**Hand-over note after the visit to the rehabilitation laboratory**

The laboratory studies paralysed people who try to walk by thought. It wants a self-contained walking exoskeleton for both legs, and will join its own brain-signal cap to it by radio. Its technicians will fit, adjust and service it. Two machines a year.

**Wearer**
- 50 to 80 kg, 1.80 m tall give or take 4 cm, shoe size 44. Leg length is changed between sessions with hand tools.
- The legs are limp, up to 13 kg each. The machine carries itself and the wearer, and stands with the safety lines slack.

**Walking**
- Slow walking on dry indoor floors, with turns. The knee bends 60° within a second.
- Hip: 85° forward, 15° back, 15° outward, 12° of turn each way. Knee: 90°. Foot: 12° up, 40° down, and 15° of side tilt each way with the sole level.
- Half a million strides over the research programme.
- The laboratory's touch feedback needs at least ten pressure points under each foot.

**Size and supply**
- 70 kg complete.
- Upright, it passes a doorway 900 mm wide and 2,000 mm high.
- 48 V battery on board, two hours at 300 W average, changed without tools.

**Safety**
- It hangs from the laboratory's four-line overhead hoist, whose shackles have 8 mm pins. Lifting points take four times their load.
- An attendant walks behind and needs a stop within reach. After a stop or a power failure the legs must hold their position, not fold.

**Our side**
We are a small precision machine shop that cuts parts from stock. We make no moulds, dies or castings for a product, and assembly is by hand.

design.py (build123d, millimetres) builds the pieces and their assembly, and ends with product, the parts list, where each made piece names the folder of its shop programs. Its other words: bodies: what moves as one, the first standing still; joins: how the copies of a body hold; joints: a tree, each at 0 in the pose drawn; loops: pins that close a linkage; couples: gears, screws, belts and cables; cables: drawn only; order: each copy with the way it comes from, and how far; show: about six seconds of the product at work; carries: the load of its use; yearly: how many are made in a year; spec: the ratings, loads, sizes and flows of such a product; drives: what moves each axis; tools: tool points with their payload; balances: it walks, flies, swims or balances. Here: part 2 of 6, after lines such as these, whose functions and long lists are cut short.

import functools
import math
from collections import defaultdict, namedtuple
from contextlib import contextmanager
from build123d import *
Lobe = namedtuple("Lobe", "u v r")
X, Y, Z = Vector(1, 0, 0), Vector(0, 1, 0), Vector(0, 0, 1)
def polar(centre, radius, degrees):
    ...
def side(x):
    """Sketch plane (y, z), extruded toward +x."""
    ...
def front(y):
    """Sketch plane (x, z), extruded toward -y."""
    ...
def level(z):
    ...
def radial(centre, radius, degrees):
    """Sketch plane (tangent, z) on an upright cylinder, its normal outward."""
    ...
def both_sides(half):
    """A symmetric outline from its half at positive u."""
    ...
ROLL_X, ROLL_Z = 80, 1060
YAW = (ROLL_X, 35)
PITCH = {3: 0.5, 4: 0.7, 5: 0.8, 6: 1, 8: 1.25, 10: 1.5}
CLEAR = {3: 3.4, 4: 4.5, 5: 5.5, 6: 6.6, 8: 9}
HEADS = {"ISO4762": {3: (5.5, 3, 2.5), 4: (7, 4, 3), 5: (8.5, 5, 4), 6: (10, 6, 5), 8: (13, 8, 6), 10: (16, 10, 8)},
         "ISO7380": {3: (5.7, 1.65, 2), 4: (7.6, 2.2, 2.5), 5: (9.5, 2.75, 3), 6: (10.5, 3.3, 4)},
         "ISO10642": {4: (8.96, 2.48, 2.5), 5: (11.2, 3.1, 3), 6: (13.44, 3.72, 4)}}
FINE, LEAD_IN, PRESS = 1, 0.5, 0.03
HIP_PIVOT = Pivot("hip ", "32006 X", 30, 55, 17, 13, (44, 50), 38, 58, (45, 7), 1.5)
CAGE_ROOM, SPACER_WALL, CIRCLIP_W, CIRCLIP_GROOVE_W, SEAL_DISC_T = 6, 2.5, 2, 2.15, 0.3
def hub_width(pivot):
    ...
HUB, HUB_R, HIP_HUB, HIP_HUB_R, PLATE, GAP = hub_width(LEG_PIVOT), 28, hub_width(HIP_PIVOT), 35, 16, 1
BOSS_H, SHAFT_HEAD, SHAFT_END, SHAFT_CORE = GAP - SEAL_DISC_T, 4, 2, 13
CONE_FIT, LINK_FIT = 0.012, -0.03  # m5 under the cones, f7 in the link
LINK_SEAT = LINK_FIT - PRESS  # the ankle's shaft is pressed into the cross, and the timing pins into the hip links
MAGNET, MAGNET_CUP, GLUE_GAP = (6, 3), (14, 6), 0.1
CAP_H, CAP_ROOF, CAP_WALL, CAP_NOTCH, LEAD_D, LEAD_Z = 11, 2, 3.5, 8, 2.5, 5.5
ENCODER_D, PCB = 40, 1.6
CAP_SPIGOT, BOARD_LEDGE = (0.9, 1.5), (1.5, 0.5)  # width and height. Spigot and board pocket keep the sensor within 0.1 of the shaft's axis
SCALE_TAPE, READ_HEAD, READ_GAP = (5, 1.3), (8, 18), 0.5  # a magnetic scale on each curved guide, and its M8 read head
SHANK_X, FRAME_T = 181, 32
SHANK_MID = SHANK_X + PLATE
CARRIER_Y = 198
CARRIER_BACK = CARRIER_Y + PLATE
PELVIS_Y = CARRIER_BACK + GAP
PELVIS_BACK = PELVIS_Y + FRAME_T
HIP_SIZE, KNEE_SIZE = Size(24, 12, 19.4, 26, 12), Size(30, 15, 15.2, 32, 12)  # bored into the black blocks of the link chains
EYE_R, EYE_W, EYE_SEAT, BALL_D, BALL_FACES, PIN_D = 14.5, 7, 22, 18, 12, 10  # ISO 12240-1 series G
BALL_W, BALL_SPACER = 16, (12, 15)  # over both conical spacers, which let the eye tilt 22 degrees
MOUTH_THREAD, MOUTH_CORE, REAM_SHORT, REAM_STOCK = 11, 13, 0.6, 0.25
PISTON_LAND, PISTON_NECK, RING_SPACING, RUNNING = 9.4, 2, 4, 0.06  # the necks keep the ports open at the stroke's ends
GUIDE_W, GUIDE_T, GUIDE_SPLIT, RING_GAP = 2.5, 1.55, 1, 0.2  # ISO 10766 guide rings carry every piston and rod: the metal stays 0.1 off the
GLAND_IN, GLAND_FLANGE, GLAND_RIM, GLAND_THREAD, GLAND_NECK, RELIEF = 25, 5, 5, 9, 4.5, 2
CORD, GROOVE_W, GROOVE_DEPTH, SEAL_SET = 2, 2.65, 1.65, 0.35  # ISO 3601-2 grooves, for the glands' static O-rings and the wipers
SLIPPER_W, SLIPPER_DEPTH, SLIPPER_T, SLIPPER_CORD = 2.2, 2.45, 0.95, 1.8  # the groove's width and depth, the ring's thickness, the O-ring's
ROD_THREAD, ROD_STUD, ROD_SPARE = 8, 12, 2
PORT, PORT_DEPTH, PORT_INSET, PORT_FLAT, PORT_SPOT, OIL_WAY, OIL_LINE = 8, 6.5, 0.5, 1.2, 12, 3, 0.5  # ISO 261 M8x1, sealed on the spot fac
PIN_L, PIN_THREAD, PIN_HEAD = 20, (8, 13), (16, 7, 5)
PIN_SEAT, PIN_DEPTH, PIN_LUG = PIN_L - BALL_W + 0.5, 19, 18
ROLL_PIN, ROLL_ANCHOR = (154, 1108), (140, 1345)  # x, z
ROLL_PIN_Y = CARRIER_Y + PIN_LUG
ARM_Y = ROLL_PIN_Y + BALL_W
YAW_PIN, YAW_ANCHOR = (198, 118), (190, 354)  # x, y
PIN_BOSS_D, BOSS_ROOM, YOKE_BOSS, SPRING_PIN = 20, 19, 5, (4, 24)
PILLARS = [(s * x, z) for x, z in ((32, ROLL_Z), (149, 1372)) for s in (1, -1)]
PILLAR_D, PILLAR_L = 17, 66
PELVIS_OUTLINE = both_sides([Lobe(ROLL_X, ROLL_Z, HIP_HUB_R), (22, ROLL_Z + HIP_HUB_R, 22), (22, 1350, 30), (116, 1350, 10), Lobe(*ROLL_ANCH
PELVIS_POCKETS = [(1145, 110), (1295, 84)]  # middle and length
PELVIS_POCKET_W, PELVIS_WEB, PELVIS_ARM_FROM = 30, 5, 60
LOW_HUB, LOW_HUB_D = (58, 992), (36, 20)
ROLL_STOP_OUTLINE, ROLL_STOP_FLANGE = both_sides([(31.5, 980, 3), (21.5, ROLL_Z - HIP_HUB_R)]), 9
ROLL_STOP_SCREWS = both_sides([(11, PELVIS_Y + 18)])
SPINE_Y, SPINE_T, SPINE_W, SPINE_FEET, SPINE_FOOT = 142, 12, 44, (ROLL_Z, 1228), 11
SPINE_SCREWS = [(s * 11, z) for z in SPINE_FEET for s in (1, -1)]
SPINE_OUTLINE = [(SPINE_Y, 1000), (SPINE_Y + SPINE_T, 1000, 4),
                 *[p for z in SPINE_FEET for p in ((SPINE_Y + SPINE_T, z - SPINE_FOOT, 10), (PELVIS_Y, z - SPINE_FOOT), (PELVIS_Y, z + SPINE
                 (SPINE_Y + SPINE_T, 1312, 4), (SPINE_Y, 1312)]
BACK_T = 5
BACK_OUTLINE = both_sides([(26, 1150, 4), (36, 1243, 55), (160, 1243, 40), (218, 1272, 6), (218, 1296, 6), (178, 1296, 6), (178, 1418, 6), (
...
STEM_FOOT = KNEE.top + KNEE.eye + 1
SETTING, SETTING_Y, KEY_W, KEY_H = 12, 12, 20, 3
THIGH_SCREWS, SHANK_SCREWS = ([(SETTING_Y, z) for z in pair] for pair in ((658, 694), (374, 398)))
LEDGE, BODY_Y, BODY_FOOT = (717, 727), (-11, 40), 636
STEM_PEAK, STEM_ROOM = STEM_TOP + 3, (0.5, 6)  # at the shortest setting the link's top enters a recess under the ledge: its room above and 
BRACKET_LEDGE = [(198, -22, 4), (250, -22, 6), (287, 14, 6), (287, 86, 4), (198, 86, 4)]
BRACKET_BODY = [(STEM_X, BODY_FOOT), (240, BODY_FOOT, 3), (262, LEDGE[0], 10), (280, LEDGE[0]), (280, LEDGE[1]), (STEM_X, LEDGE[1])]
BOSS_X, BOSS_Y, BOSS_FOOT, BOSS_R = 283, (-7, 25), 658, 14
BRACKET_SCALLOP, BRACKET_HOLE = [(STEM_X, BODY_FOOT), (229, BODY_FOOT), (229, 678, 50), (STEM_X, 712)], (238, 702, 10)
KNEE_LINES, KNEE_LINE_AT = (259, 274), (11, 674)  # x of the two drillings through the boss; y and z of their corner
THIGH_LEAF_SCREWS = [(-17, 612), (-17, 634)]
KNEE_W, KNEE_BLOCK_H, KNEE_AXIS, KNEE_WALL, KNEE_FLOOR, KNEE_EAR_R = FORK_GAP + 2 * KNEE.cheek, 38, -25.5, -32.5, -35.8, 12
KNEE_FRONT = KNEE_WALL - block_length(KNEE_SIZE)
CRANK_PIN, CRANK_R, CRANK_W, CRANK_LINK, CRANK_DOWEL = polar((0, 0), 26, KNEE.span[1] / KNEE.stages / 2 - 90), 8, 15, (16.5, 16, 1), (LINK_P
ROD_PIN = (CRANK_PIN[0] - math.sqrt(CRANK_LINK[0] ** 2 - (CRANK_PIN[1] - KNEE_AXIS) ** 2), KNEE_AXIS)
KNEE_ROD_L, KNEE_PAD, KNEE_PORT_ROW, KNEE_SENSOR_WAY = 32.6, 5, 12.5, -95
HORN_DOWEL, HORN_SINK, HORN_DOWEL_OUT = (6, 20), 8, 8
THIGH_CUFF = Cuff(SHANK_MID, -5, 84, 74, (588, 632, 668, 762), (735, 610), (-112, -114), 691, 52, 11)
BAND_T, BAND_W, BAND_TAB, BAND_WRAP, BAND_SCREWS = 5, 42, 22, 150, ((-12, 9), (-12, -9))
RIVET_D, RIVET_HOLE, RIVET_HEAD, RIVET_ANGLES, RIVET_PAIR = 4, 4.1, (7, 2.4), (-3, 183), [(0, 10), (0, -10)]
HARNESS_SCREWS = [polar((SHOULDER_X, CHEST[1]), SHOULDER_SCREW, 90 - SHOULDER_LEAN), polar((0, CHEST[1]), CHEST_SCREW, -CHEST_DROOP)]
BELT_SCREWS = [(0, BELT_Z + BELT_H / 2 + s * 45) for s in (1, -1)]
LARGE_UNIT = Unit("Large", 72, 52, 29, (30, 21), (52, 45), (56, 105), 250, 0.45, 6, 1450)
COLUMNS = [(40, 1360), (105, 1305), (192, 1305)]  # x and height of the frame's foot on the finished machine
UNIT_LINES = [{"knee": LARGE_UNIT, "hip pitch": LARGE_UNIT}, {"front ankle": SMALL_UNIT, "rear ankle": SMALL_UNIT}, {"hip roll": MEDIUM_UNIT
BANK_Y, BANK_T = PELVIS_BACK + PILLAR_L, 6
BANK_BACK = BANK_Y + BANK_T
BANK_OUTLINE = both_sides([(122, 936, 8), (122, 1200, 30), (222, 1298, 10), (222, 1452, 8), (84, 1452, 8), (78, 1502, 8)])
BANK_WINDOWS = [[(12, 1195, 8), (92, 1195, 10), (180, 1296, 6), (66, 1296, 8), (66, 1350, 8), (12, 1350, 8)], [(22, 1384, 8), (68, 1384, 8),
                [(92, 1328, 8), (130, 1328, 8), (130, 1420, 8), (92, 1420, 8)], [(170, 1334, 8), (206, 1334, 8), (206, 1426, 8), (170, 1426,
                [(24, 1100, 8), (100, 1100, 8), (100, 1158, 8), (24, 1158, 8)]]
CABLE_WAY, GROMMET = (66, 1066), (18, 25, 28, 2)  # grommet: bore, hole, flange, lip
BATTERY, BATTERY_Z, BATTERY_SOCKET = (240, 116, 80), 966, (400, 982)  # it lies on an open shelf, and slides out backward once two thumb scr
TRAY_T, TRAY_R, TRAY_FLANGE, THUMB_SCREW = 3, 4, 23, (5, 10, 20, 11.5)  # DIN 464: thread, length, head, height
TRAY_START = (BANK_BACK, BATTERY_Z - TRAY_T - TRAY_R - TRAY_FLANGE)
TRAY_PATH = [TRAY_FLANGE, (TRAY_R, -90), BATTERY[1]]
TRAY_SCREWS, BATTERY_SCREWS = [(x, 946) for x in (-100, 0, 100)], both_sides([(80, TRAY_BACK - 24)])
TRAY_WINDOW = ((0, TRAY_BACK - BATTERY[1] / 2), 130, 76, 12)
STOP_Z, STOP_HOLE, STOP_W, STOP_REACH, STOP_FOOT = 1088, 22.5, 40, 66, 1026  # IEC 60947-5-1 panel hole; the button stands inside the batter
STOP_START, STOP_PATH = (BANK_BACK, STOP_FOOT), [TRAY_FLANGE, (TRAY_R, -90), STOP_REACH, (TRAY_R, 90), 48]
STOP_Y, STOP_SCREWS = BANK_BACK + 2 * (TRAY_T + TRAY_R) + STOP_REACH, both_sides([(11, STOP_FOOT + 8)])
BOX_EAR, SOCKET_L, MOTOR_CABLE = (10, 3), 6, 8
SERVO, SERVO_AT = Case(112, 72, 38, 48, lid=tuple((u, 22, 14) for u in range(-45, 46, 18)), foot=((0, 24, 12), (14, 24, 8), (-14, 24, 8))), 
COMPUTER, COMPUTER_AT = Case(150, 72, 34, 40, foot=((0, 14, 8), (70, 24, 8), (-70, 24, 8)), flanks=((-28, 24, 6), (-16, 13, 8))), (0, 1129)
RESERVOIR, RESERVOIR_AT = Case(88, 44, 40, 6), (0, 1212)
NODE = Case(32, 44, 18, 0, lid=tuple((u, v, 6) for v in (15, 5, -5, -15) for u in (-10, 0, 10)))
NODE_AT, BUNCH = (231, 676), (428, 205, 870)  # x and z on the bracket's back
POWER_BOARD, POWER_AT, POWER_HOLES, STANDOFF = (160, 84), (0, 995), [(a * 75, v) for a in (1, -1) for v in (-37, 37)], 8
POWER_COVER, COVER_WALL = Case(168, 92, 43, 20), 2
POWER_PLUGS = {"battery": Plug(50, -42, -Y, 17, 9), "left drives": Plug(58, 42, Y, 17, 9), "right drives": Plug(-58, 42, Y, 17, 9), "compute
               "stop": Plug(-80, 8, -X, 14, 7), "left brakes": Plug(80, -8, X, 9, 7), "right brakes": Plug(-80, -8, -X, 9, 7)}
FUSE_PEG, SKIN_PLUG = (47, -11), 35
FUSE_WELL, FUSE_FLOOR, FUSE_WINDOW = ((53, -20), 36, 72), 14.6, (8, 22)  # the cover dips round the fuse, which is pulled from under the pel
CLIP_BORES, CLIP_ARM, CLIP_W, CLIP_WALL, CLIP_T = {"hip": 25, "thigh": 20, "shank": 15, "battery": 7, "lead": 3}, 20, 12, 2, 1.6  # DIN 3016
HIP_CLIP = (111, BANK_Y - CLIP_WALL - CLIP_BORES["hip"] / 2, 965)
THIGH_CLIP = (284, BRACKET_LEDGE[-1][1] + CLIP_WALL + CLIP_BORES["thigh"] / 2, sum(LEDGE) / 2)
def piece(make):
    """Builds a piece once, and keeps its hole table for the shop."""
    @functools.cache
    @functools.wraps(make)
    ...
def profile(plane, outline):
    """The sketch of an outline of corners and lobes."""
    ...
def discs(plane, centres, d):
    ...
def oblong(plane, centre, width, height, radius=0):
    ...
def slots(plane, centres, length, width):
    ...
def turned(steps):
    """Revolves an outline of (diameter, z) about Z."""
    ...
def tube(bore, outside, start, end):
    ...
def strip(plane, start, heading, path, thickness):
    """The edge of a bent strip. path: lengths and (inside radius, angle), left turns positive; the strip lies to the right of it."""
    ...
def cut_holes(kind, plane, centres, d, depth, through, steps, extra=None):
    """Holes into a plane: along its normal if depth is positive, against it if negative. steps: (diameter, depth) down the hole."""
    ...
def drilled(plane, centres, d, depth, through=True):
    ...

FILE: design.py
def spanner_holes(plane, radius, d, depth):
    drilled(plane, [(radius, 0), (-radius, 0)], d, depth, through=False)


def counterbored(plane, centres, d, depth):
    cut_holes("flat", plane, centres, d, depth, False, [(d, 0), (d, abs(depth))])


def countersunk(plane, centres, size, depth):
    head, d = HEADS["ISO10642"][size][0], CLEAR[size]
    cut_holes("drill", plane, centres, d, depth, True, [(head, 0), (d, (head - d) / 2), (d, abs(depth))], head)


def tapped(plane, centres, d, depth, through=False, pitch=None):
    pitch, deep = pitch or PITCH[d], abs(depth)
    core, floor = d - pitch, deep + 2 * pitch
    below = [] if through else [(core, deep), (core, floor), (0, floor + 0.3 * core)]
    cut_holes("tap", plane, centres, d, depth, through, [(d, 0), (d, deep)] + below, pitch)


def reamed(plane, centres, d, depth, through=True, lead=LEAD_IN, beyond=1):
    """beyond: how much deeper a blind hole is drilled than reamed."""
    deep, rough = abs(depth), round(d) - REAM_STOCK
    mouth = [(d + 2 * lead, 0), (d, lead)] if lead else [(d, 0)]
    below = [] if through else [*sorted({(rough, deep), (rough, deep + beyond)}), (0, deep + beyond + 0.3 * rough)]
    cut_holes("ream", plane, centres, d, depth, through, mouth + [(d, deep)] + below, lead)


def bored(plane, centres, d, depth, through=True):
    cut_holes("bore", plane, centres, d, depth, through, [(d + 2 * LEAD_IN, 0), (d, LEAD_IN), (d, abs(depth))])


def cap_screws(pivot):
    return [(0, s * (pivot.seat / 2 + CAP_WALL)) for s in (1, -1)]


def cap_outline(pivot, grow=0.0):
    return [lobe for screw in cap_screws(pivot) for lobe in (Lobe(0, 0, pivot.seat / 2 + CAP_WALL - LEAD_IN + grow), Lobe(*screw, CAP_WALL + grow))]


def bearing_seat(pivot, plane, centres, way, upright=False):
    """P7 through the hub from its encoder side, with a circlip's groove behind each cup and two holes for the cap."""
    seat, hub = pivot.seat - PRESS, hub_width(pivot)
    starts = (pivot.cone + CIRCLIP_W - CIRCLIP_GROOVE_W, hub - pivot.cone - CIRCLIP_W)
    grooves = [p for z in starts for p in ((seat, z), (pivot.groove, z), (pivot.groove, z + CIRCLIP_GROOVE_W), (seat, z + CIRCLIP_GROOVE_W))]
    cut_holes("bore", plane, centres, seat, way * hub, True, [(seat + 2 * LEAD_IN, 0), (seat, LEAD_IN), *grooves, (seat, hub)], tuple((pivot.groove, z, CIRCLIP_GROOVE_W) for z in starts))
    tapped(plane, [polar(c, reach, 90 * upright) for c in centres for _, reach in cap_screws(pivot)], 3, way * 7.5)


def pin_seat(plane, centres, depth, through=False, milled=True):
    tapped(plane, centres, PIN_THREAD[0], depth, through)
    reamed(plane, centres, PIN_D, math.copysign(PIN_SEAT, depth), False, LEAD_IN * milled, int(milled))


def stud(d, pitch, root, length):
    """(diameter, z) of a threaded end with its relief, from the shoulder at root to the tip; length is signed."""
    way, core = math.copysign(1, length), d - 1.4 * pitch
    relief = max(RELIEF, 2 * pitch)
    return [(core, root), (core, root + way * relief), (d, root + way * relief), (d, root + length - way * 0.7 * pitch), (core, root + length)]


def groove(d, floor, middle, width=GROOVE_W):
    """(diameter, z) of an O-ring's groove, z rising."""
    return [(d, middle - width / 2), (floor, middle - width / 2), (floor, middle + width / 2), (d, middle + width / 2)]


# ======== Pelvis and back

@piece
def make_pelvis_frame():
    back, hubs, anchors, arm = front(PELVIS_BACK), both_sides([(ROLL_X, ROLL_Z)]), both_sides([ROLL_ANCHOR]), ARM_Y - PELVIS_BACK
    with BuildPart() as frame:
        extrude(profile(back, PELVIS_OUTLINE), FRAME_T)
        extrude(discs(back, hubs, 2 * HIP_HUB_R), FRAME_T - HIP_HUB)
        for s in (1, -1):
            extrude(oblong(front(ARM_Y), (s * (PELVIS_ARM_FROM + 60), ROLL_ANCHOR[1]), 120, 120), FRAME_T, mode=Mode.SUBTRACT)
        extrude(discs(front(ARM_Y), anchors, PIN_BOSS_D), -PIN_LUG)
        for z, length in PELVIS_POCKETS:
            extrude(slots(back, [(0, z)], length, PELVIS_POCKET_W), FRAME_T - PELVIS_WEB, mode=Mode.SUBTRACT)
        bearing_seat(HIP_PIVOT, front(PELVIS_Y + HIP_HUB), hubs, 1, upright=True)
        pin_seat(front(ARM_Y), anchors, -PIN_LUG, through=True)
        tapped(back, PILLARS[:2], 8, 15)
        tapped(level(ROLL_Z - HIP_HUB_R), ROLL_STOP_SCREWS, 6, 13)
        tapped(front(ARM_Y), PILLARS[2:], 8, arm, through=True)
        drilled(front(PELVIS_Y), SPINE_SCREWS, CLEAR[8], -FRAME_T)
        (x, z), (u, v) = COLUMNS[0], unit_screws(LARGE_UNIT)[0]
        drilled(front(PELVIS_Y), [(s * x + u, z + v) for s in (1, -1)], CLEAR[8], -FRAME_T)  # the way to the knee units' lower screws
    return frame.part


@piece
def make_roll_stop():
    top = ROLL_Z - HIP_HUB_R
    with BuildPart() as block:
        extrude(profile(front(PELVIS_BACK), ROLL_STOP_OUTLINE), PELVIS_BACK - CARRIER_Y)
        extrude(profile(side(0), [(CARRIER_BACK - 4, top - ROLL_STOP_FLANGE, 9), (BANK_Y, top - ROLL_STOP_FLANGE), (BANK_Y, 0), (CARRIER_BACK - 4, 0)]), ROLL_X, both=True, mode=Mode.SUBTRACT)
        drilled(level(top), ROLL_STOP_SCREWS, CLEAR[6], -ROLL_STOP_FLANGE)
    return block.part


@piece
def make_spine_post():
    with BuildPart() as post:
        extrude(profile(side(-SPINE_W / 2), SPINE_OUTLINE), SPINE_W)
        tapped(front(PELVIS_Y), SPINE_SCREWS, 8, 16)
        tapped(front(SPINE_Y), BACK_SCREWS + BELT_SCREWS, 5, -SPINE_T, through=True)
    return post.part


@piece
def make_back_plate():
    with BuildPart() as plate:
        extrude(profile(front(SPINE_Y), BACK_OUTLINE), BACK_T)
        for s in (1, -1):
            extrude(profile(front(SPINE_Y), [(s * x, z, r) for x, z, r in BACK_WINDOW]), BACK_T, mode=Mode.SUBTRACT)
        extrude(discs(front(SPINE_Y), BACK_HOLES + both_sides(HARNESS_SCREWS), CLEAR[5]), BACK_T, mode=Mode.SUBTRACT)
        countersunk(front(SPINE_Y - BACK_T), BACK_SCREWS, 5, -BACK_T)
    return plate.part


@piece
def make_pillar():
    """A stud at its foot, a thread in its head and a cross hole for a tommy bar."""
    with BuildPart() as pillar:
        turned([(0, PILLAR_L), (PILLAR_D - 1, PILLAR_L), (PILLAR_D, PILLAR_L - LEAD_IN), (PILLAR_D, 0), *stud(8, PITCH[8], 0, -ROD_STUD), (0, -ROD_STUD)])
        tapped(level(PILLAR_L), [(0, 0)], 8, -17)
        drilled(side(-PILLAR_D / 2), [(0, PILLAR_L / 2)], 4, PILLAR_D)
    return pillar.part


@piece
def make_lifting_post():
    """One diameter throughout: pressed into the carrier, and pinned."""
    with BuildPart() as post:
        tube(0, POST_D, -POST_SEAT, POST_L)
        chamfer(post.edges().filter_by(GeomType.CIRCLE), LEAD_IN)
        tapped(level(POST_L), [(0, 0)], 8, -17)
        drilled(front(POST_D / 2), [(0, -POST_SEAT / 2)], SPRING_PIN[0], POST_D)
    return post.part


@piece
def make_lifting_lug():
    with BuildPart() as lug:
        extrude(profile(Plane.XY, LIFT_LUG), LIFT_LUG_T)
        for lobe, d in zip(LIFT_LUG, (CLEAR[8], SHACKLE_HOLE)):
            extrude(discs(Plane.XY, [lobe[:2]], d), LIFT_LUG_T, mode=Mode.SUBTRACT)
    return lug.part


def box_screws(case, at):
    return [(at[0] + s * case.offset, at[1] + s * (case.height + BOX_EAR[0]) / 2) for s in (1, -1)]


@piece
def make_bank_plate():
    back = front(BANK_BACK)
    with BuildPart() as plate:
        extrude(profile(back, BANK_OUTLINE), BANK_T)
        for window in BANK_WINDOWS:
            for s in (1, -1):
                extrude(profile(back, [(s * x, z, r) for x, z, r in window]), BANK_T, mode=Mode.SUBTRACT)
        extrude(discs(back, both_sides([CABLE_WAY]), GROMMET[1]), BANK_T, mode=Mode.SUBTRACT)
        extrude(discs(back, PILLARS, CLEAR[8]), BANK_T, mode=Mode.SUBTRACT)
        units = [(s * x + row * u, z + v) for (x, z), lines in zip(COLUMNS, UNIT_LINES) for s in (1, -1) for row, unit in zip((1, -1), lines.values()) for u, v in unit_screws(unit)]
        tapped(back, units + TRAY_SCREWS + STOP_SCREWS + both_sides([(HIP_CLIP[0] - CLIP_ARM, HIP_CLIP[2])]), 5, BANK_T, through=True)
        servos = [(-x, z) for s in (1, -1) for x, z in box_screws(SERVO, (s * SERVO_AT[0], SERVO_AT[1]))]
        tapped(back, servos + box_screws(COMPUTER, COMPUTER_AT) + box_screws(POWER_COVER, POWER_AT) + both_sides(box_screws(RESERVOIR, RESERVOIR_AT)), 4, BANK_T, through=True)
        tapped(back, [(POWER_AT[0] + u, POWER_AT[1] + v) for u, v in POWER_HOLES], 3, BANK_T, through=True)
    return plate.part


@piece
def make_battery_tray():
    with BuildPart() as tray:
        extrude(strip(side(-BATTERY[0] / 2), TRAY_START, 90, TRAY_PATH, TRAY_T), BATTERY[0])
        fillet(tray.edges().filter_by(Axis.Z).group_by(Axis.Y)[-1], 8)
        extrude(oblong(level(BATTERY_Z), *TRAY_WINDOW), -TRAY_T, mode=Mode.SUBTRACT)
        extrude(discs(level(BATTERY_Z), BATTERY_SCREWS, CLEAR[5] + 0.5), -TRAY_T, mode=Mode.SUBTRACT)
        extrude(discs(front(BANK_BACK + TRAY_T), TRAY_SCREWS, CLEAR[5]), TRAY_T, mode=Mode.SUBTRACT)
    return tray.part


@piece
def make_button_bracket():
    with BuildPart() as bracket:
        extrude(strip(side(-STOP_W / 2), STOP_START, 90, STOP_PATH, TRAY_T), STOP_W)
        fillet(bracket.edges().filter_by(Axis.Y).group_by(Axis.Z)[-1], 8)
        extrude(discs(front(STOP_Y), [(0, STOP_Z)], STOP_HOLE), TRAY_T, mode=Mode.SUBTRACT)
        extrude(discs(front(BANK_BACK + TRAY_T), STOP_SCREWS, CLEAR[5]), TRAY_T, mode=Mode.SUBTRACT)
    return bracket.part


def plug_plane(plug):
    """On the power board's edge, its normal the way that the cable leaves."""
    return Plane((plug.u, plug.v, PCB + plug.height / 2), x_dir=Z.cross(plug.out), z_dir=plug.out)

@piece
def make_power_cover():
    """Shuts the power board in, down to the bank plate; only the blade fuse stands out, in a well. z = 0 under the board."""
    width, height, depth = POWER_COVER[:3]
    rim, ears = level(-STANDOFF), box_screws(POWER_COVER, (0, 0))
    with BuildPart() as cover:
        extrude(oblong(rim, (0, 0), width, height, 4), depth)
        for u, v in ears:
            extrude(oblong(rim, (u, v - math.copysign(2, v)), 12, BOX_EAR[0] + 4, 2), BOX_EAR[1])
        extrude(oblong(rim, (0, 0), width - 2 * COVER_WALL, height - 2 * COVER_WALL, 2), depth - COVER_WALL, mode=Mode.SUBTRACT)
        middle, across, along = FUSE_WELL
        with BuildSketch(level(FUSE_FLOOR - COVER_WALL)):
            add(oblong(Plane.XY, middle, across + 2 * COVER_WALL, along + 2 * COVER_WALL, 6))
            Rectangle(width, height, mode=Mode.INTERSECT)
        extrude(amount=depth - STANDOFF - FUSE_FLOOR + COVER_WALL)
        extrude(oblong(level(FUSE_FLOOR), *FUSE_WELL, 4), depth, mode=Mode.SUBTRACT)
        extrude(oblong(level(FUSE_FLOOR), FUSE_PEG, *FUSE_WINDOW), -COVER_WALL, mode=Mode.SUBTRACT)
        for plug in POWER_PLUGS.values():
            extrude(oblong(plug_plane(plug), (0, -STANDOFF), plug.width, plug.height + 1 + 2 * STANDOFF), 3 * COVER_WALL, mode=Mode.SUBTRACT)
        extrude(slots(front(-height / 2), [(u, depth / 2 - 2) for u in range(-70, 31, 5)], 20, 2), -COVER_WALL, mode=Mode.SUBTRACT)  # vents, facing down
        drilled(rim, ears, CLEAR[4], BOX_EAR[1])
    return cover.part


# ======== Hip

@piece
def make_left_hip_carrier():
    back, boss = front(CARRIER_BACK), POST_SEAT + 8
    with BuildPart() as carrier:
        extrude(profile(back, CARRIER_OUTLINE), PLATE)
        extrude(discs(back, [(ROLL_X, ROLL_Z)], HIP_PIVOT.shoulder), -BOSS_H)
        extrude(discs(front(ROLL_PIN_Y), [ROLL_PIN], PIN_BOSS_D), PIN_LUG)
        extrude(oblong(back, (POST_X - boss / 2, POST_Z), boss, POST_BOSS, 4), POST_BOSS)
        extrude(discs(back, [CARRIER_WINDOW[:2]], CARRIER_WINDOW[2]), PLATE, mode=Mode.SUBTRACT)
        extrude(discs(back, [LOW_HUB], LOW_HUB_D[1]), PLATE, mode=Mode.SUBTRACT)
        tapped(back, [moved(screw, CLAMP_X) for screw in CLAMP_SCREWS], 6, PLATE, through=True)
        bored(front(CARRIER_BACK + BOSS_H), [(ROLL_X, ROLL_Z)], HIP_PIVOT.shaft, PLATE + BOSS_H)
        drilled(back, RAIL_SCREWS, CLEAR[8], PLATE)
        counterbored(back, RAIL_SCREWS, 14, RAIL_SCREW_SINK)
        reamed(back, RAIL_DOWELS, DOWEL[0] - PRESS, PLATE)
        drilled(back, BRACKET_SCREWS, CLEAR[6], PLATE)
        pin_seat(front(ROLL_PIN_Y), [ROLL_PIN], PIN_LUG, through=True)
        reamed(side(POST_X), [(POST_Y, POST_Z)], POST_D - PRESS, -POST_SEAT, through=False, lead=0, beyond=0)
        drilled(back, [(POST_X - POST_SEAT / 2, POST_Z)], SPRING_PIN[0], POST_BOSS)
    return carrier.part


def rail_edges():
    """The rail's inner and outer edge in plan, each running on past both ends."""
    inner, outer = RAIL_R - RAIL_W / 2, RAIL_R + RAIL_W / 2
    turn = polar(YAW, outer, RAIL_TURN)
    return ([polar(YAW, inner, a) for a in (RAIL_FROM - 10, 30, 110)],
            [polar(YAW, outer, a) for a in (RAIL_FROM - 10, 10, RAIL_TURN)] + [polar(turn, 110, RAIL_TURN + 90)])


@piece
def make_left_hip_rail():
    inner, outer = rail_edges()
    with BuildPart() as rail:
        with BuildSketch(level(RAIL_Z - RAIL_H / 2)):
            with BuildLine():
                ThreePointArc(*inner)
                ThreePointArc(*outer[:3])
                Polyline(outer[2], outer[3], (inner[2][0], outer[3][1]), inner[2])
                Line(inner[0], outer[0])
            make_face()
        extrude(amount=RAIL_H)
        for k, bevel in zip((-1, 0), RAIL_BEVELS):
            chamfer(rail.faces().sort_by(Axis.Z)[k].edges(), bevel)
        split(bisect_by=front(CARRIER_Y))
        split(bisect_by=side(RAIL_TAIL))
        nose = Plane(Vector(*polar(YAW, RAIL_R, RAIL_FROM), RAIL_Z), x_dir=X.rotate(Axis.Z, RAIL_FROM), z_dir=Y.rotate(Axis.Z, RAIL_FROM))
        split(bisect_by=nose)
        for race in RACES.values():
            bed = level(RAIL_Z + race.way * (RAIL_H / 2 - race.thickness))
            extrude(profile(bed, [YAW, *[polar(YAW, 2 * RAIL_R, RAIL_FROM + a) for a in (-5, RACE_SPAN + 0.2)]]), race.way * RAIL_H, mode=Mode.SUBTRACT)
            tapped(bed, [polar(YAW, RAIL_R, RACE_MIDDLE + a) for a in race.angles], race.screw, -race.way * (race.screw_length - race.thickness + 1.3))
        tapped(nose, [(0, 0)], 6, 16)
        reamed(front(CARRIER_Y), RAIL_DOWELS, DOWEL[0] + PRESS, DOWEL_OUT + 1, through=False, lead=0, beyond=0)
        tapped(front(CARRIER_Y), RAIL_SCREWS, 8, 20)
    return rail.part


@piece
def make_clamp_block():
    depth, middle, (x, length, width) = CARRIER_Y - CLAMP_Y, CLAMP_FOOT + CLAMP_H / 2, CLAMP_SLOTS
    with BuildPart() as block:
        extrude(oblong(front(CARRIER_Y), (0, middle), CLAMP_W, CLAMP_H, 3), depth)
        extrude(oblong(front(CARRIER_Y), (0, middle), 2 * CLAMP_W, CLAMP_H - 2 * CLAMP_ARM), depth - CLAMP_WALL, mode=Mode.SUBTRACT)
        extrude(oblong(front(CARRIER_Y), (0, middle), *CLAMP_WINDOW), depth, mode=Mode.SUBTRACT)
        extrude(slots(level(CLAMP_FOOT), both_sides([(x, CARRIER_Y - (depth - CLAMP_WALL) / 2)]), length, width), CLAMP_H, mode=Mode.SUBTRACT)
        drilled(front(CLAMP_Y), CLAMP_SCREWS, CLEAR[6], -depth)
    return block.part


@piece
def make_rail_cap():
    (d, thick), (radius, hole) = NOSE_CAP, NOSE_CAP_HOLES
    with BuildPart() as cap:
        tube(CLEAR[6], d, 0, thick)
        drilled(level(thick), [polar((0, 0), radius, 30 + 60 * k) for k in range(6)], hole, -thick)
    return cap.part


@piece
def make_rail_race(race):
    half, top = race.width / 2, race.thickness
    section = both_sides([(half, 0), *[(half, top - race.bevel)] * bool(race.bevel), (half - race.bevel, top)])
    with BuildPart() as track:
        revolve(profile(Plane.XZ.rotated((0, 0, -RACE_SPAN / 2)), [moved(corner, RAIL_R) for corner in section]), Axis.Z, RACE_SPAN)
        countersunk(level(top), [polar((0, 0), RAIL_R, a) for a in race.angles], race.screw, -top)
    return track.part


@piece
def make_left_yaw_arm():
    top = HOUSING_Z - BALL_W
    with BuildPart() as arm:
        extrude(profile(level(BRACKET_Z), YAW_ARM), BRACKET_T)
        extrude(discs(level(BRACKET_Z), [YAW_ANCHOR], PIN_BOSS_D + 2), top - BRACKET_Z)
        pin_seat(level(top), [YAW_ANCHOR], BRACKET_Z - top, through=True)
        tapped(level(BRACKET_Z + BRACKET_T), RING_SCREWS, 5, -BRACKET_T, through=True)
        tapped(front(CARRIER_BACK), BRACKET_SCREWS, 6, -16)
    return arm.part


@piece
def make_ring_bracket():
    middle, length, width = RING_OPENING
    with BuildPart() as ring:
        extrude(profile(Plane.XY, RING_OUTLINE), RING_T / 2, both=True)
        extrude(slots(Plane.XY, [middle], length, width), RING_T, both=True, mode=Mode.SUBTRACT)
        drilled(level(RING_T / 2), RING_SCREWS, CLEAR[5], -RING_T)
    return ring.part


def facets(radius):
    """A line round the yaw axis that runs straight past every station."""
    pitch = STATIONS[1] - STATIONS[0]
    return [polar(YAW, radius / math.cos(math.radians(pitch / 2)), pitch * (k - 3.5)) for k in range(8)]


def follower_seats():
    """On both walls, each normal along its follower's axis."""
    return [Plane(Vector(*polar(YAW, RAIL_R + s * SEAT[0], angle), SEAT[1]), x_dir=Y.rotate(Axis.Z, angle), z_dir=Z - X.rotate(Axis.Z, angle) * s) for s in (1, -1) for angle in STATIONS]


@piece
def make_left_hip_housing():
    height, face, gusset, (middle, length, width, depth) = HOUSING_TOP - HOUSING_Z, front(HOUSING_Y[0]), HOUSING_Y[0] + GUSSET_T, HOUSING_POCKET
    (x0, z0), (x1, z1) = SLOPE
    slope = Plane(((x0 + x1) / 2, 0, (z0 + z1) / 2), x_dir=Y, z_dir=(z1 - z0, 0, x0 - x1))
    bevel = radial((HOUSING_OUT - HOUSING_BEVEL / 2, HOUSING_Y[0] + HOUSING_BEVEL / 2), 0, -45)
    with BuildPart() as housing:
        extrude(profile(level(HOUSING_Z), HOUSING_PLAN), height)
        extrude(profile(level(HOUSING_Z), [(HOUSING_LEG, HOUSING_Y[0]), *HOUSING_PLAN[1:3], (HOUSING_LEG, HOUSING_Y[1])]), HOUSING_FOOT - HOUSING_Z)
        extrude(profile(face, HOUSING_FRONT), -GUSSET_T)
        extrude(profile(side(HOUSING_LEG), [(HOUSING_Y[0], HOUSING_Z + 1), (HOUSING_Y[0], HOUSING_Z - 10), (gusset, HOUSING_Z - 10), (gusset, HOUSING_Z, 9.2), (gusset + 10, HOUSING_Z),
                                            (gusset + 10, HOUSING_Z + 1)]), HOUSING_IN - HOUSING_LEG)
        extrude(profile(side(WALL_X - 1), HOUSING_SIDE), 140, mode=Mode.INTERSECT)
        extrude(oblong(level(CHANNEL_FLOOR), (YAW_PIN[0], HOUSING_Y[1] + 30), 120, 60), height, mode=Mode.SUBTRACT)
        extrude(discs(level(HOUSING_Z), [YAW], 2 * WALL_R[0]), height, mode=Mode.SUBTRACT)
        for floor, top in ((CHANNEL_FLOOR, SILL[1]), (SILL[1], HOUSING_TOP + 1)):
            with BuildSketch(level(floor)) as ring:
                with Locations(Pos(*YAW) * Rot(0, 0, 180)):
                    Circle(CHANNEL_R[1])
                    Circle(CHANNEL_R[0], mode=Mode.SUBTRACT)
                if floor == CHANNEL_FLOOR:
                    split(bisect_by=front(HOUSING_Y[0] + SILL[0]), keep=Keep.BOTTOM)
                    fillet(ring.vertices().group_by(Axis.Y)[0], 9.2)
            extrude(amount=top - floor, mode=Mode.SUBTRACT)
        extrude(profile(front(HOUSING_Y[1]), [*SLOPE, (HOUSING_OUT, LEDGE_Z)]), HOUSING_Y[1] - HOUSING_Y[0], mode=Mode.SUBTRACT)
        for y in NOTCHES:
            extrude(oblong(side(NOTCH_X), (y, NOTCH_Z), NOTCH_W, NOTCH_W, 5.5), HOUSING_OUT - NOTCH_X, mode=Mode.SUBTRACT)
        with BuildLine(level(HOUSING_TOP)) as way:
            Polyline(facets(RAIL_R))
        across, flank = Plane(way.wire() @ 0, x_dir=Z.cross(way.wire() % 0), z_dir=way.wire() % 0), RAIL_R - WALL_R[1]
        seats = both_sides([(SEAT_RIM - SEAT_BEVEL - 1, -SEAT_BEVEL - 1), (SEAT_RIM + 1, 1)])
        ledge = [(flank + WALL_BEVEL + 1, 1), (flank, -WALL_BEVEL), (flank, LEDGE_Z - HOUSING_TOP), (2 * flank, LEDGE_Z - HOUSING_TOP), (2 * flank, 1)]
        for section in (seats, ledge):
            sweep(profile(across, section), way.wire(), transition=Transition.RIGHT, mode=Mode.SUBTRACT)
        shoulder = [(WALL_R[0] - 1, 1), (WALL_R[0] - 1, -1 - WALL_BEVEL), (WALL_R[0] + 1 + WALL_BEVEL, 1)]
        revolve(profile(Plane((*YAW, HOUSING_TOP), -Y, -X), shoulder), Axis((*YAW, 0), Z), 180, mode=Mode.SUBTRACT)
        extrude(discs(level(CHANNEL_FLOOR), [YAW_PIN], PIN_BOSS_D + 2 * BOSS_ROOM), height, mode=Mode.SUBTRACT)
        extrude(discs(level(HOUSING_Z), [YAW_PIN], PIN_BOSS_D), PIN_LUG)
        split(bisect_by=bevel, keep=Keep.BOTTOM)
        extrude(slots(side(HOUSING_LEG), [middle], length, width), depth, mode=Mode.SUBTRACT)
        extrude(oblong(face, *HOUSING_SLOT), -8, mode=Mode.SUBTRACT)
        extrude(oblong(front(HOUSING_Y[1]), HOUSING_SLOT[0], *REAR_SLOT), 5, mode=Mode.SUBTRACT)
        drilled(side(HOUSING_OUT), [HOUSING_HOLE[:2]], HOUSING_HOLE[2], -16, through=False)
        drilled(slope, [(y, 0) for y in RIB_HOLES], 8, -10, through=False)
        drilled(bevel, [(0, z) for z in BEVEL_HOLES], BEVEL_HOLE[0], -BEVEL_HOLE[1], through=False)
        counterbored(side(HOUSING_OUT), FLANK_HOLES, 6, -3)
        tapped(side(HOUSING_OUT), [HOUSING_CLIP], 5, -9)
        tapped(radial(YAW, WALL_R[1] + 2, YAW_HEAD_ANGLE), [(0, YAW_SCALE_Z)], READ_HEAD[0], CHANNEL_R[1] - WALL_R[1] - 2.5, through=True, pitch=FINE)
        pin_seat(level(HOUSING_Z), [YAW_PIN], PIN_LUG, through=True, milled=False)
        for angle in STATIONS[::2]:
            reamed(radial(YAW, WALL_R[0] - 1, angle), [(0, ROLLER_Z)], ROLLER_PIN[0] - PRESS, ROLLER_PIN[1] + 2, through=False, lead=0, beyond=0)
        for seat in follower_seats():
            tapped(seat, [(0, 0)], FOLLOWER[2], -FOLLOWER[3] - 0.5)
            reamed(seat, [(0, 0)], FOLLOWER[2], -FOLLOWER_SHANK - 0.5, through=False, lead=0, beyond=0)
        for x, z, d in FRONT_HOLES:
            drilled(face, [(x, z)], d, -GUSSET_T)
        counterbored(face, FRONT_DIMPLES, 8, -2)
        drilled(level(HOUSING_Z), [moved(screw, HIP.x, HIP.y) for screw in HEAD_SCREWS], CLEAR[6], CHANNEL_FLOOR - HOUSING_Z)
        reamed(level(HOUSING_Z), [moved(dowel, HIP.x, HIP.y) for dowel in HEAD_DOWELS], HORN_DOWEL[0] + PRESS, CHANNEL_FLOOR - HOUSING_Z, lead=0)
    return housing.part


@piece
def make_guide_pad():
    d, length = PAD_STEM
    with BuildPart() as pad:
        turned([(0, -length), (d - 1, -length), (d, LEAD_IN - length), (d, -1.1), (d - 1, -1.1), (d - 1, 0), (PAD_D, 0), (PAD_D, PAD_T), (0, PAD_T)])
    return pad.part


# ======== Pivots

def shaft_thread(pivot, grip):
    """The heights of the shoulder and the tip."""
    return max(RELIEF, 2 * pivot.pitch) - grip, -grip - pivot.nut[1] - SHAFT_END


@piece
def make_shaft(pivot, grip):
    """z = 0 where the hub begins; grip: the link and its boss, between hub and lock nut."""
    hub, undercut, (root, tip) = hub_width(pivot), pivot.shaft - 0.6, shaft_thread(pivot, grip)
    top, head, tight, loose = hub + SHAFT_HEAD, hub + SEAL_DISC_T, pivot.shaft + CONE_FIT, pivot.shaft + LINK_FIT
    with BuildPart() as shaft:
        turned([(0, top), (pivot.shoulder - 1, top), (pivot.shoulder, top - LEAD_IN), (pivot.shoulder, head), (undercut, head), (undercut, head - RELIEF), (tight, head - RELIEF),
                (tight, LEAD_IN), (loose, LEAD_IN), (loose, root + 1), (undercut, root), *stud(pivot.shaft, pivot.pitch, root, tip - root), (0, tip)])
        counterbored(level(top), [(0, 0)], MAGNET_CUP[0], -MAGNET_CUP[1])
        if pivot == HIP_PIVOT:
            drilled(level(top), [(0, 0)], SHAFT_CORE, root - top, through=False)
        spanner_holes(level(tip), pivot.shaft / 4, pivot.shaft / 5, 6)
    return shaft.part


def make_preload_shim(pivot):
    return make_ring(pivot.shaft + 0.1, pivot.shaft + 2 * SPACER_WALL, CAGE_ROOM)


@piece
def make_magnet_cup():
    """Keeps the steel shaft out of the magnet's field."""
    d, height = MAGNET_CUP
    with BuildPart() as cup:
        tube(0, d - GLUE_GAP, -height, 0)
        counterbored(Plane.XY, [(0, 0)], MAGNET[0] + GLUE_GAP, -MAGNET[1])
    return cup.part


@piece
def make_encoder_cap(pivot):
    """Its spigot centres it in the bearing's seat, and a pocket in its roof centres the board."""
    (wall, spigot), (ledge, relief), pilot, roof = CAP_SPIGOT, BOARD_LEDGE, pivot.seat - 0.1, CAP_H - CAP_ROOF
    rim = level(-spigot)
    with BuildPart() as cap:
        extrude(profile(Plane.XY, cap_outline(pivot)), CAP_H)
        extrude(discs(rim, [(0, 0)], pilot), spigot)
        for d, top in ((pilot - 2 * wall, roof - PCB), (ENCODER_D + GLUE_GAP, roof), (ENCODER_D - 2 * ledge, roof + relief)):
            extrude(discs(rim, [(0, 0)], d), spigot + top, mode=Mode.SUBTRACT)
        extrude(oblong(rim, (pivot.seat / 2, 0), 20, CAP_NOTCH), spigot + CAP_NOTCH, mode=Mode.SUBTRACT)
        drilled(Plane.XY, cap_screws(pivot), CLEAR[3], CAP_H)
    return cap.part


@piece
def make_encoder_board():
    with BuildPart() as board:
        extrude(discs(Plane.XY, [(0, 0)], ENCODER_D), PCB)
    return board.part


# ======== What both link chains have

def block_ports(size):
    """How far the cap side's and the rod side's port lie from the cap's face."""
    return END_CAP_L + BLOCK_PORT, block_length(size) - ROD_WALL - BLOCK_PORT


def wall_rings():
    """How far the guide ring and the seal lie in a block's rod wall."""
    return [(ROD_WALL + s * RING_SPACING) / 2 for s in (-1, 1)]


def cylinder_bore(mouth, size):
    """Along the plane's normal: the cap's seat and thread, the bore, and the rod's way through the wall with its two grooves."""
    centre, core, floor, way = [(0, 0)], END_CAP_L + 1.6 * FINE, block_length(size) - ROD_WALL, size.rod + RING_GAP
    grooves = tuple((size.rod + 2 * depth, z - width / 2, width) for z, (width, depth) in zip(wall_rings(), ((GUIDE_W, GUIDE_T), (SLIPPER_W, SLIPPER_DEPTH))))
    counterbored(mouth, centre, size.thread + FINE, END_CAP_SEAT)
    counterbored(mouth, centre, size.thread - FINE, core)
    counterbored(mouth, centre, size.bore - 2 * REAM_STOCK, floor)
    cut_holes("tap", mouth, centre, size.thread, END_CAP_L, False, [(size.thread, 0), (size.thread, END_CAP_L)], FINE)
    bored(mouth, centre, size.bore, floor, through=False)
    for start, d, length in zip((0, core), (size.thread + FINE, size.bore), SEAL_RAMPS):
        cut_holes("ramp", mouth.offset(start), centre, d, length, False, [(d + 2 * length * RAMP_SLOPE, 0), (d, length)])
    drilled(mouth.offset(floor), centre, size.rod - REAM_STOCK, ROD_WALL)
    steps = [p for d, start, width in grooves for p in groove(way, d, start + width / 2, width)]
    cut_holes("bore", mouth.offset(floor), centre, way, ROD_WALL, True, [(way + 2 * LEAD_IN, 0), (way, LEAD_IN), *steps, (way, ROD_WALL)], grooves)


def banjo_ports(plane, centres, depth):
    tapped(plane, centres, BANJO_THREAD, math.copysign(BANJO_STUD + 1.5 * FINE, depth))
    drilled(plane, centres, BANJO_WAY, depth, through=False)


@piece
def make_end_cap(size):
    """z = 0 on the block's face; the O-ring lies in the thread's relief, and a pilot keeps it off the seat's lead-in."""
    pilot = size.thread + FINE - 0.1
    flange, height, core = size.thread + END_CAP_FLANGE[0], END_CAP_FLANGE[1], size.thread - 1.4 * FINE
    with BuildPart() as cap:
        turned([(0, -height), (flange - 1, -height), (flange, LEAD_IN - height), (flange, 0), (pilot, 0), (pilot, SEAL_RAMPS[0]), (core, SEAL_RAMPS[0]), (core, END_CAP_SEAT), (size.thread, END_CAP_SEAT),
                (size.thread, END_CAP_L - 0.7 * FINE), (core, END_CAP_L), (0, END_CAP_L)])
        spanner_holes(level(-height), size.bore / 3, 3, 3)
    return cap.part


@piece
def make_hinge_pin(chain):
    """Pressed into the tongue; it turns in the fork's bushes. z = 0 at its outer end."""
    d, bore, length = chain.pin
    with BuildPart() as pin:
        turned([(0, 0), (d - 1, 0), (d + LINK_FIT, -1), (d + LINK_FIT, 1 - length), (d - 1, -length), (0, -length)])
        drilled(Plane.XY, [(0, 0)], bore, -length)
    return pin.part


@piece
def make_timing_link(chain):
    length = timing_length(chain)
    with BuildPart() as link:
        extrude(profile(Plane.XY, [Lobe(0, 0, LINK_R), (length / 2, 2 - LINK_R, length), Lobe(length, 0, LINK_R), (length / 2, LINK_R - 2, length)]), LINK_T)
        reamed(level(LINK_T), [(0, 0), (length, 0)], LINK_PIN + 2 * BUSH_WALL, -LINK_T)
    return link.part


# ======== Hip chain and thigh

def link_side(at, x):
    """Sketch plane (y, z) about a link's origin."""
    return Plane(at + X * x, x_dir=Y, z_dir=X)


def link_waist(at, outline):
    """The full-width middle of a link, and the arm that carries the cylinders' pin."""
    inner, tip = HIP_W / 2 - HIP_ARM_W, HIP_LEVER + WAIST_H
    plan = [(-HIP_W / 2, -2 * HIP.eye), (HIP_W / 2, -2 * HIP.eye), (HIP_W / 2, tip), (inner, tip), (inner, WAIST_BACK), (-HIP_W / 2, WAIST_BACK)]
    extrude(profile(link_side(at, 0), outline), HIP_W / 2, both=True)
    extrude(profile(Plane(at), plan), WAIST_H, both=True, mode=Mode.INTERSECT)
    reamed(link_side(at, inner), [(HIP_LEVER, 0)], LINK_PIN - PRESS, HIP_ARM_W)


def link_tongue(at):
    """Up into the fork above, with a boss for the timing link's lower pin."""
    hinge, pin, eye = (0, HIP.pitch / 2), moved(timing_pins(HIP)[1], v=HIP.pitch / 2), HIP.eye
    extrude(profile(link_side(at, 0), [(-eye, 0), (eye, 0), Lobe(*hinge, eye), Lobe(*pin, LINK_R), (-eye, HIP.pitch / 2 - LINK_R, 10)]), TONGUE_W / 2, both=True)
    extrude(discs(link_side(at, 0), [pin], 2 * LINK_R), -HIP_W / 2)
    reamed(link_side(at, -TONGUE_W / 2), [hinge], HIP.pin[0] + HINGE_SEAT, TONGUE_W)
    reamed(link_side(at, -HIP_W / 2), [pin], LINK_PIN + LINK_SEAT, (HIP_W + TONGUE_W) / 2)

def link_fork():
    """Down round the tongue below; the inner cheek carries the timing link's upper pin. With it come the slot for the rod's head, and the shelf that the stays hang on."""
    hinge, (upper, lower), (x, y), (u, v, length, width, radius) = (0, -HIP.pitch / 2), timing_pins(HIP), STAY_AT, SHELF_WINDOW
    swept = polar(hinge, HIP.timing, math.degrees(math.atan2(*lower[::-1])) - HIP.span[1] / HIP.stages)
    cheek, pin, half = [(WAIST_BACK, -WAIST_H, 10), (WAIST_BACK, -WAIST_H / 2), (-HIP.eye, -WAIST_H / 2), Lobe(*swept, -LINK_R - 1), Lobe(*hinge, HIP.eye)], moved(upper, *hinge), (STAY_FORK - STAY_PLAY) / 2
    for s in (1, -1):
        extrude(profile(side(s * FORK_GAP / 2), cheek + [Lobe(*pin, LINK_R), (HIP.eye + 1, hinge[1], 20)] * (s < 0)), s * HIP.cheek)
    extrude(oblong(Plane.XY, (HIP_BLOCK_X, HIP_LEVER), ROD_HEAD + STAY_PLAY, 1.5 * ROD_HEAD), WAIST_H, both=True, mode=Mode.SUBTRACT)
    shelf = [(HIP_W / 2, SHELF_Y[0]), (x - 18, SHELF_Y[0], 8), (x - 9, y - half, 6), (x + STAY_T / 2, y - half), (x + STAY_T / 2, y + half), (x - 9, y + half, 6), (x - 15, SHELF_Y[1], 6), (HIP_W / 2, SHELF_Y[1])]
    extrude(profile(Plane.XY, shelf), SHELF_T / 2, both=True)
    extrude(oblong(Plane.XY, (u, v), length, width, radius), SHELF_T, both=True, mode=Mode.SUBTRACT)
    extrude(oblong(Plane.XY, STAY_AT, 2 * STAY_SLOT, STAY_TONGUE + STAY_PLAY, 3.2), SHELF_T, both=True, mode=Mode.SUBTRACT)
    reamed(side(-HIP_W / 2), [hinge], HIP.pin[0] + 2 * BUSH_WALL, HIP_W)
    reamed(side(-HIP_W / 2), [pin], LINK_PIN + LINK_SEAT, HIP.cheek)
    drilled(front(y + half), [(x, 0)], SPRING_PIN[0], 2 * half)


def sensor_screws(hinge, way):
    return [polar(hinge, reach, way) for reach in ANGLE_SENSOR_SCREWS]


@piece
def make_left_chain_head():
    top, half = HOUSING_Z - HIP_LEVELS[0], WAIST_H / 2
    with BuildPart() as head:
        link_waist(Vector(), [(-HIP.eye, -half), Lobe(HIP_LEVER, 0, half), (HIP_LEVER + half, top), (-HIP.eye, top)])
        link_fork()
        tapped(level(top), HEAD_SCREWS, 6, -12)
        reamed(level(top), HEAD_DOWELS, HORN_DOWEL[0] - PRESS, -HORN_DOWEL[1] / 2 - 1, through=False)
        tapped(side(HIP_W / 2), sensor_screws((0, -HIP.pitch / 2), HIP_SENSOR_WAY), 3, -HIP.cheek, through=True)
    return head.part


@piece
def make_left_hip_link():
    with BuildPart() as link:
        link_waist(Vector(), [(-HIP.eye, -WAIST_H / 2), Lobe(HIP_LEVER, 0, WAIST_H / 2), (-HIP.eye, WAIST_H / 2)])
        link_tongue(Vector())
        link_fork()
    return link.part


@piece
def make_left_hip_block():
    half, ear, (low, high), back = HIP_BLOCK_W / 2, WAIST_H / 2, HIP_WING_Z, HIP_BLOCK_BACK
    with BuildPart() as block:
        extrude(profile(level(HIP_BLOCK_Z), both_sides([(half, -half, 3), (half, back)])), block_length(HIP_SIZE))
        extrude(profile(level(low), [(0, -ear), (HIP_WING, -ear, 9), (HIP_WING, back, 9), (0, back)]), high - low)
        extrude(profile(side(-HIP_EAR_GAP / 2), [Lobe(0, 0, ear), (ear, low), (-ear, low)]), -LINK_T)
        extrude(profile(side(HIP_EAR_GAP / 2), [Lobe(0, 0, ear), (ear, low, 5.5), (2 * ear, low), (2 * ear, high), (-ear, high)]), LINK_T)
        extrude(oblong(level(low), wing_middle(), HIP_WING - (HIP_EAR_GAP / 2 + LINK_T) - WING_WALL, back + ear - 2 * WING_WALL, 5.5), high - low, mode=Mode.SUBTRACT)
        cylinder_bore(level(HIP_BLOCK_Z), HIP_SIZE)
        banjo_ports(front(back), [(0, HIP_BLOCK_Z + z) for z in block_ports(HIP_SIZE)], back - HIP_SIZE.bore / 2 + 1)
        reamed(side(-HIP_EAR_GAP / 2 - LINK_T), [(0, 0)], LINK_PIN + 2 * BUSH_WALL, HIP_EAR_GAP + 2 * LINK_T)
    return block.part


def wing_middle():
    return (HIP_EAR_GAP / 2 + LINK_T + HIP_WING - WING_WALL) / 2, (HIP_BLOCK_BACK - WAIST_H / 2) / 2


def rod_foot(size):
    """(diameter, z) of the stud that a block's piston is screwed on."""
    return [(0, -BLOCK_STUD), *stud(ROD_THREAD, PITCH[ROD_THREAD], 0, -BLOCK_STUD)[::-1], (size.rod - 0.6, 0), (size.rod, 1)]


@piece
def make_hip_rod():
    d, under, top = HIP_SIZE.rod, HIP_ROD_L - ROD_HEAD / 2, HIP_ROD_L + ROD_HEAD / 2
    with BuildPart() as rod:
        turned([*rod_foot(HIP_SIZE), (d, under - RELIEF), (d - 0.3, under - RELIEF), (d - 0.3, under), (ROD_HEAD, under), (ROD_HEAD, top - 1.5), (ROD_HEAD - 3, top), (0, top)])
        reamed(side(-ROD_HEAD / 2), [(0, HIP_ROD_L)], LINK_PIN + 2 * BUSH_WALL, ROD_HEAD, lead=0)
    return rod.part


@piece
def make_timing_pin():
    """z = 0 on the face that it is pressed into."""
    (head, height), d, under = LINK_PIN_HEAD, LINK_PIN + LINK_FIT, LINK_T + LAYER_GAP + 0.1
    with BuildPart() as pin:
        turned([(0, LEAD_IN - HIP.cheek), (d - 1, LEAD_IN - HIP.cheek), (d, 2 * LEAD_IN - HIP.cheek), (d, under), (head, under), (head, under + height), (0, under + height)])
    return pin.part


@piece
def make_upper_stay():
    """A tongue at x = 0, a fork for the knuckle's ball at x = STAY_L."""
    with BuildPart() as stay:
        with BuildSketch(front(STAY_W / 2)):
            SlotCenterPoint((STAY_L / 2, 0), (0, 0), STAY_T)
        extrude(amount=STAY_W)
        flank = [(-STAY_T, STAY_TONGUE / 2), (10, STAY_TONGUE / 2, 6), (STAY_L - 14, STAY_W / 2), (STAY_L + STAY_T, STAY_W / 2)]
        extrude(profile(Plane.XY, flank + [(p[0], -p[1], *p[2:]) for p in flank[::-1]]), STAY_T, both=True, mode=Mode.INTERSECT)
        extrude(oblong(Plane.XY, (STAY_L, 0), 34, STAY_BALL[2] + 0.1, 4), STAY_T, both=True, mode=Mode.SUBTRACT)
        drilled(front(STAY_TONGUE / 2), [(0, 0)], RIVET_HOLE, STAY_TONGUE)
        drilled(front(STAY_W / 2), [(STAY_L, 0)], SPRING_PIN[0], STAY_W)
    return stay.part


@piece
def make_lower_stay():
    """The knuckle's eye at x = 0, a fork round the shelf's tip at x = STAY_L."""
    (seat, thick), root = STAY_RACE, STAY_L - 2 * STAY_SLOT
    with BuildPart() as stay:
        extrude(profile(front(0), [Lobe(0, 0, STAY_EYE_R), (root, -STAY_T / 2, 10), Lobe(STAY_L, 0, STAY_T / 2), (root, STAY_T / 2, 10)]), STAY_W / 2, both=True)
        for s in (1, -1):
            extrude(oblong(front(s * thick / 2), (0, 0), 2 * root, 2 * STAY_W), -s * STAY_W, mode=Mode.SUBTRACT)
        extrude(oblong(Plane.XY, (STAY_L, 0), 2 * STAY_SLOT, STAY_FORK), STAY_T, both=True, mode=Mode.SUBTRACT)
        bored(front(thick / 2), [(0, 0)], seat - PRESS, thick)
        drilled(front(STAY_W / 2), [(STAY_L, 0)], RIVET_HOLE, STAY_W)
    return stay.part


def setting_holes(pair):
    """Where a pair of screws stands at each of its three settings."""
    return sorted({(y, z + k * SETTING) for y, z in pair for k in (-1, 0, 1)})


def node_screws():
    return [(NODE_AT[0], NODE_AT[1] + v) for _, v in box_screws(NODE, (0, 0))]


@piece
def make_left_thigh_bracket():
    at, ledge, (x, y), lug = Vector(HIP.x, HIP.y, HIP_LEVELS[-1]), LEDGE[1] - HIP_LEVELS[-1], moved(STAY_AT, HIP.x, HIP.y), STAY_FORK - STAY_PLAY
    (x0, z0, _), (x1, z1, _) = BRACKET_BODY[1:3]
    boss = [*BRACKET_BODY[:2], (x0 + (x1 - x0) * (BOSS_FOOT - z0) / (z1 - z0), BOSS_FOOT, 8.5), (BOSS_X, BOSS_FOOT), (BOSS_X, LEDGE[1]), (STEM_X, LEDGE[1])]
    with BuildPart() as seat:
        link_waist(at, [(-HIP.eye, ledge), (HIP_LEVER + WAIST_H / 2, ledge), Lobe(HIP_LEVER, 0, WAIST_H / 2), (-HIP.eye, WAIST_H / 2)])
    with BuildPart() as bracket:
        extrude(profile(front(BOSS_Y[1]), boss), BOSS_Y[1] - BOSS_Y[0])
        fillet(bracket.edges().filter_by(Axis.Z).group_by(Axis.X)[-1].sort_by(Axis.Y)[0], BOSS_R)
        extrude(profile(front(BODY_Y[1]), BRACKET_BODY), BODY_Y[1] - BODY_Y[0])
        extrude(profile(level(LEDGE[0]), BRACKET_LEDGE), LEDGE[1] - LEDGE[0])
        extrude(profile(front(BODY_Y[0]), BRACKET_SCALLOP), -10, mode=Mode.SUBTRACT)
        extrude(oblong(side(STEM_X), (SETTING_Y, BODY_FOOT), KEY_W + 0.1, 2 * (LEDGE[0] - 1 - BODY_FOOT), 5.5), KEY_H + 0.3, mode=Mode.SUBTRACT)
        recess = STEM_Y[1] + STEM_ROOM[1] - STEM_Y[0], STEM_PEAK + SETTING + STEM_ROOM[0] - STEM_TOP
        extrude(oblong(side(STEM_X), (STEM_Y[0], STEM_TOP), 2 * recess[0], 2 * recess[1], 5.5), SHANK_MID - STEM_X, mode=Mode.SUBTRACT)
        extrude(oblong(level(LEDGE[1]), (x, y), STAY_T, lug), STAY_T / 2 - ledge)
        add(seat.part)
        link_tongue(at)
        drilled(front(y + lug / 2), [(x, at.Z)], SPRING_PIN[0], lug)
        drilled(front(BODY_Y[0]), [BRACKET_HOLE[:2]], BRACKET_HOLE[2], -10, through=False)
        tapped(side(STEM_X + KEY_H + 0.3), setting_holes(THIGH_SCREWS), 8, 14.5)
        tapped(front(BODY_Y[1]), node_screws(), 4, 8)
        tapped(front(BRACKET_LEDGE[-1][1]), [(THIGH_CLIP[0] - CLIP_ARM, THIGH_CLIP[2])], 5, 9)
        for plane, across, depth in ((front(BOSS_Y[1]), KNEE_LINE_AT[1], BOSS_Y[1] - KNEE_LINE_AT[0]), (level(BOSS_FOOT), KNEE_LINE_AT[0], KNEE_LINE_AT[1] - BOSS_FOOT)):
            tapped(plane, [(u, across) for u in KNEE_LINES], PORT, PORT_DEPTH, pitch=FINE)
            drilled(plane, [(u, across) for u in KNEE_LINES], OIL_WAY + (depth > 15), depth + 2, through=False)
    return bracket.part


def band_screws(cuff):
    return [(cuff.y + y, cuff.band_z + z) for y, z in BAND_SCREWS]


def knee_crank(at, *back):
    """A tongue reaches down between the next block's ears, and goes on as the crank that its cylinder drives. back: the corner that the crank's back runs up to, if any."""
    extrude(profile(link_side(at, 0), [Lobe(0, 0, KNEE.eye), Lobe(*ROD_PIN, CRANK_R + 0.5 - CRANK_LINK[0]), Lobe(*CRANK_PIN, CRANK_R), *back]), CRANK_W / 2, both=True)
    reamed(link_side(at, TONGUE_W / 2), [(0, 0)], KNEE.pin[0] + HINGE_SEAT, -TONGUE_W)
    reamed(link_side(at, CRANK_W / 2), [CRANK_PIN], LINK_PIN - PRESS, -CRANK_W)


@piece
def make_left_thigh_link():
    (near, far), outer, hinge = STEM_Y, side(STEM_X), Vector(KNEE.x, KNEE.y, KNEE.top)
    root = both_sides([(KNEE.eye, STEM_FOOT - KNEE.top, 5.5), (KNEE.eye + 6, STEM_FOOT - KNEE.top), (KNEE.eye, KNEE.eye + 6)])
    with BuildPart() as link:
        extrude(profile(outer, [(near, STEM_FOOT, 4), (far, STEM_FOOT, 4), (far, STEM_TOP, 6), (near, STEM_PEAK, 4)]), SHANK_MID - STEM_X)
        extrude(oblong(outer, (SETTING_Y, (BODY_FOOT + STEM_TOP - 2) / 2), KEY_W, STEM_TOP - 2 - BODY_FOOT, 6), KEY_H)
        extrude(profile(outer, [(NECK_Y[0], STEM_FOOT), (NECK_Y[1], STEM_FOOT), (NECK_Y[1], NECK_TOP, 8), (NECK_Y[0], NECK_TOP, 8)]), KNEE.x + TONGUE_W / 2 - STEM_X)
        extrude(profile(link_side(hinge, 0), [Lobe(0, 0, KNEE.eye), *root]), TONGUE_W / 2, both=True)
        knee_crank(hinge)
        drilled(side(SHANK_MID), THIGH_SCREWS, CLEAR[8], STEM_X + KEY_H - SHANK_MID)
        counterbored(side(SHANK_MID), THIGH_SCREWS, 14, RAIL_SCREW_SINK)
        drilled(outer, band_screws(THIGH_CUFF) + THIGH_LEAF_SCREWS, CLEAR[5], SHANK_MID - STEM_X)
        counterbored(outer, band_screws(THIGH_CUFF), 10, SHANK_MID + THIGH_CUFF.grip - STEM_X)
    return link.part


# ======== Knee chain

def knee_ports():
    """(y, z) of the cap side's and the rod side's, one above the other so that their hoses pass."""
    return [(KNEE_FRONT + depth, KNEE_AXIS + s * KNEE_PORT_ROW) for depth, s in zip(block_ports(KNEE_SIZE), (-1, 1))]


def knee_block(underside):
    """The cylinder and the two ears. underside: the ears' outline from the cylinder round to the back."""
    top, bottom, outer = KNEE_AXIS + KNEE_BLOCK_H / 2, KNEE_AXIS - KNEE_BLOCK_H / 2, side(KNEE_W / 2)
    extrude(profile(side(0), [Lobe(0, 0, KNEE_EAR_R), (KNEE_WALL + 4, top, 10), (KNEE_FRONT, top), (KNEE_FRONT, bottom), *underside]), KNEE_W / 2, both=True)
    extrude(profile(outer, [(KNEE_FRONT, top), (KNEE_FRONT, bottom), (KNEE_WALL - 3, bottom), (KNEE_WALL - 3, top)]), KNEE_PAD)
    extrude(oblong(front(KNEE_WALL), (0, 0), FORK_GAP, -2 * KNEE_FLOOR, 5.2), 3 * KNEE_WALL, mode=Mode.SUBTRACT)
    cylinder_bore(Plane((0, KNEE_FRONT, KNEE_AXIS), x_dir=X, z_dir=Y), KNEE_SIZE)
    banjo_ports(outer.offset(KNEE_PAD), knee_ports(), KNEE_SIZE.rod / 3 - KNEE_W / 2 - KNEE_PAD)
    reamed(outer, [(0, 0)], KNEE.pin[0] + 2 * BUSH_WALL, -KNEE_W)
    drilled(outer, [ROD_PIN, CRANK_PIN], LINK_PIN + 0.5, -KNEE_W)  # the crank links' pins are pressed in and out through these
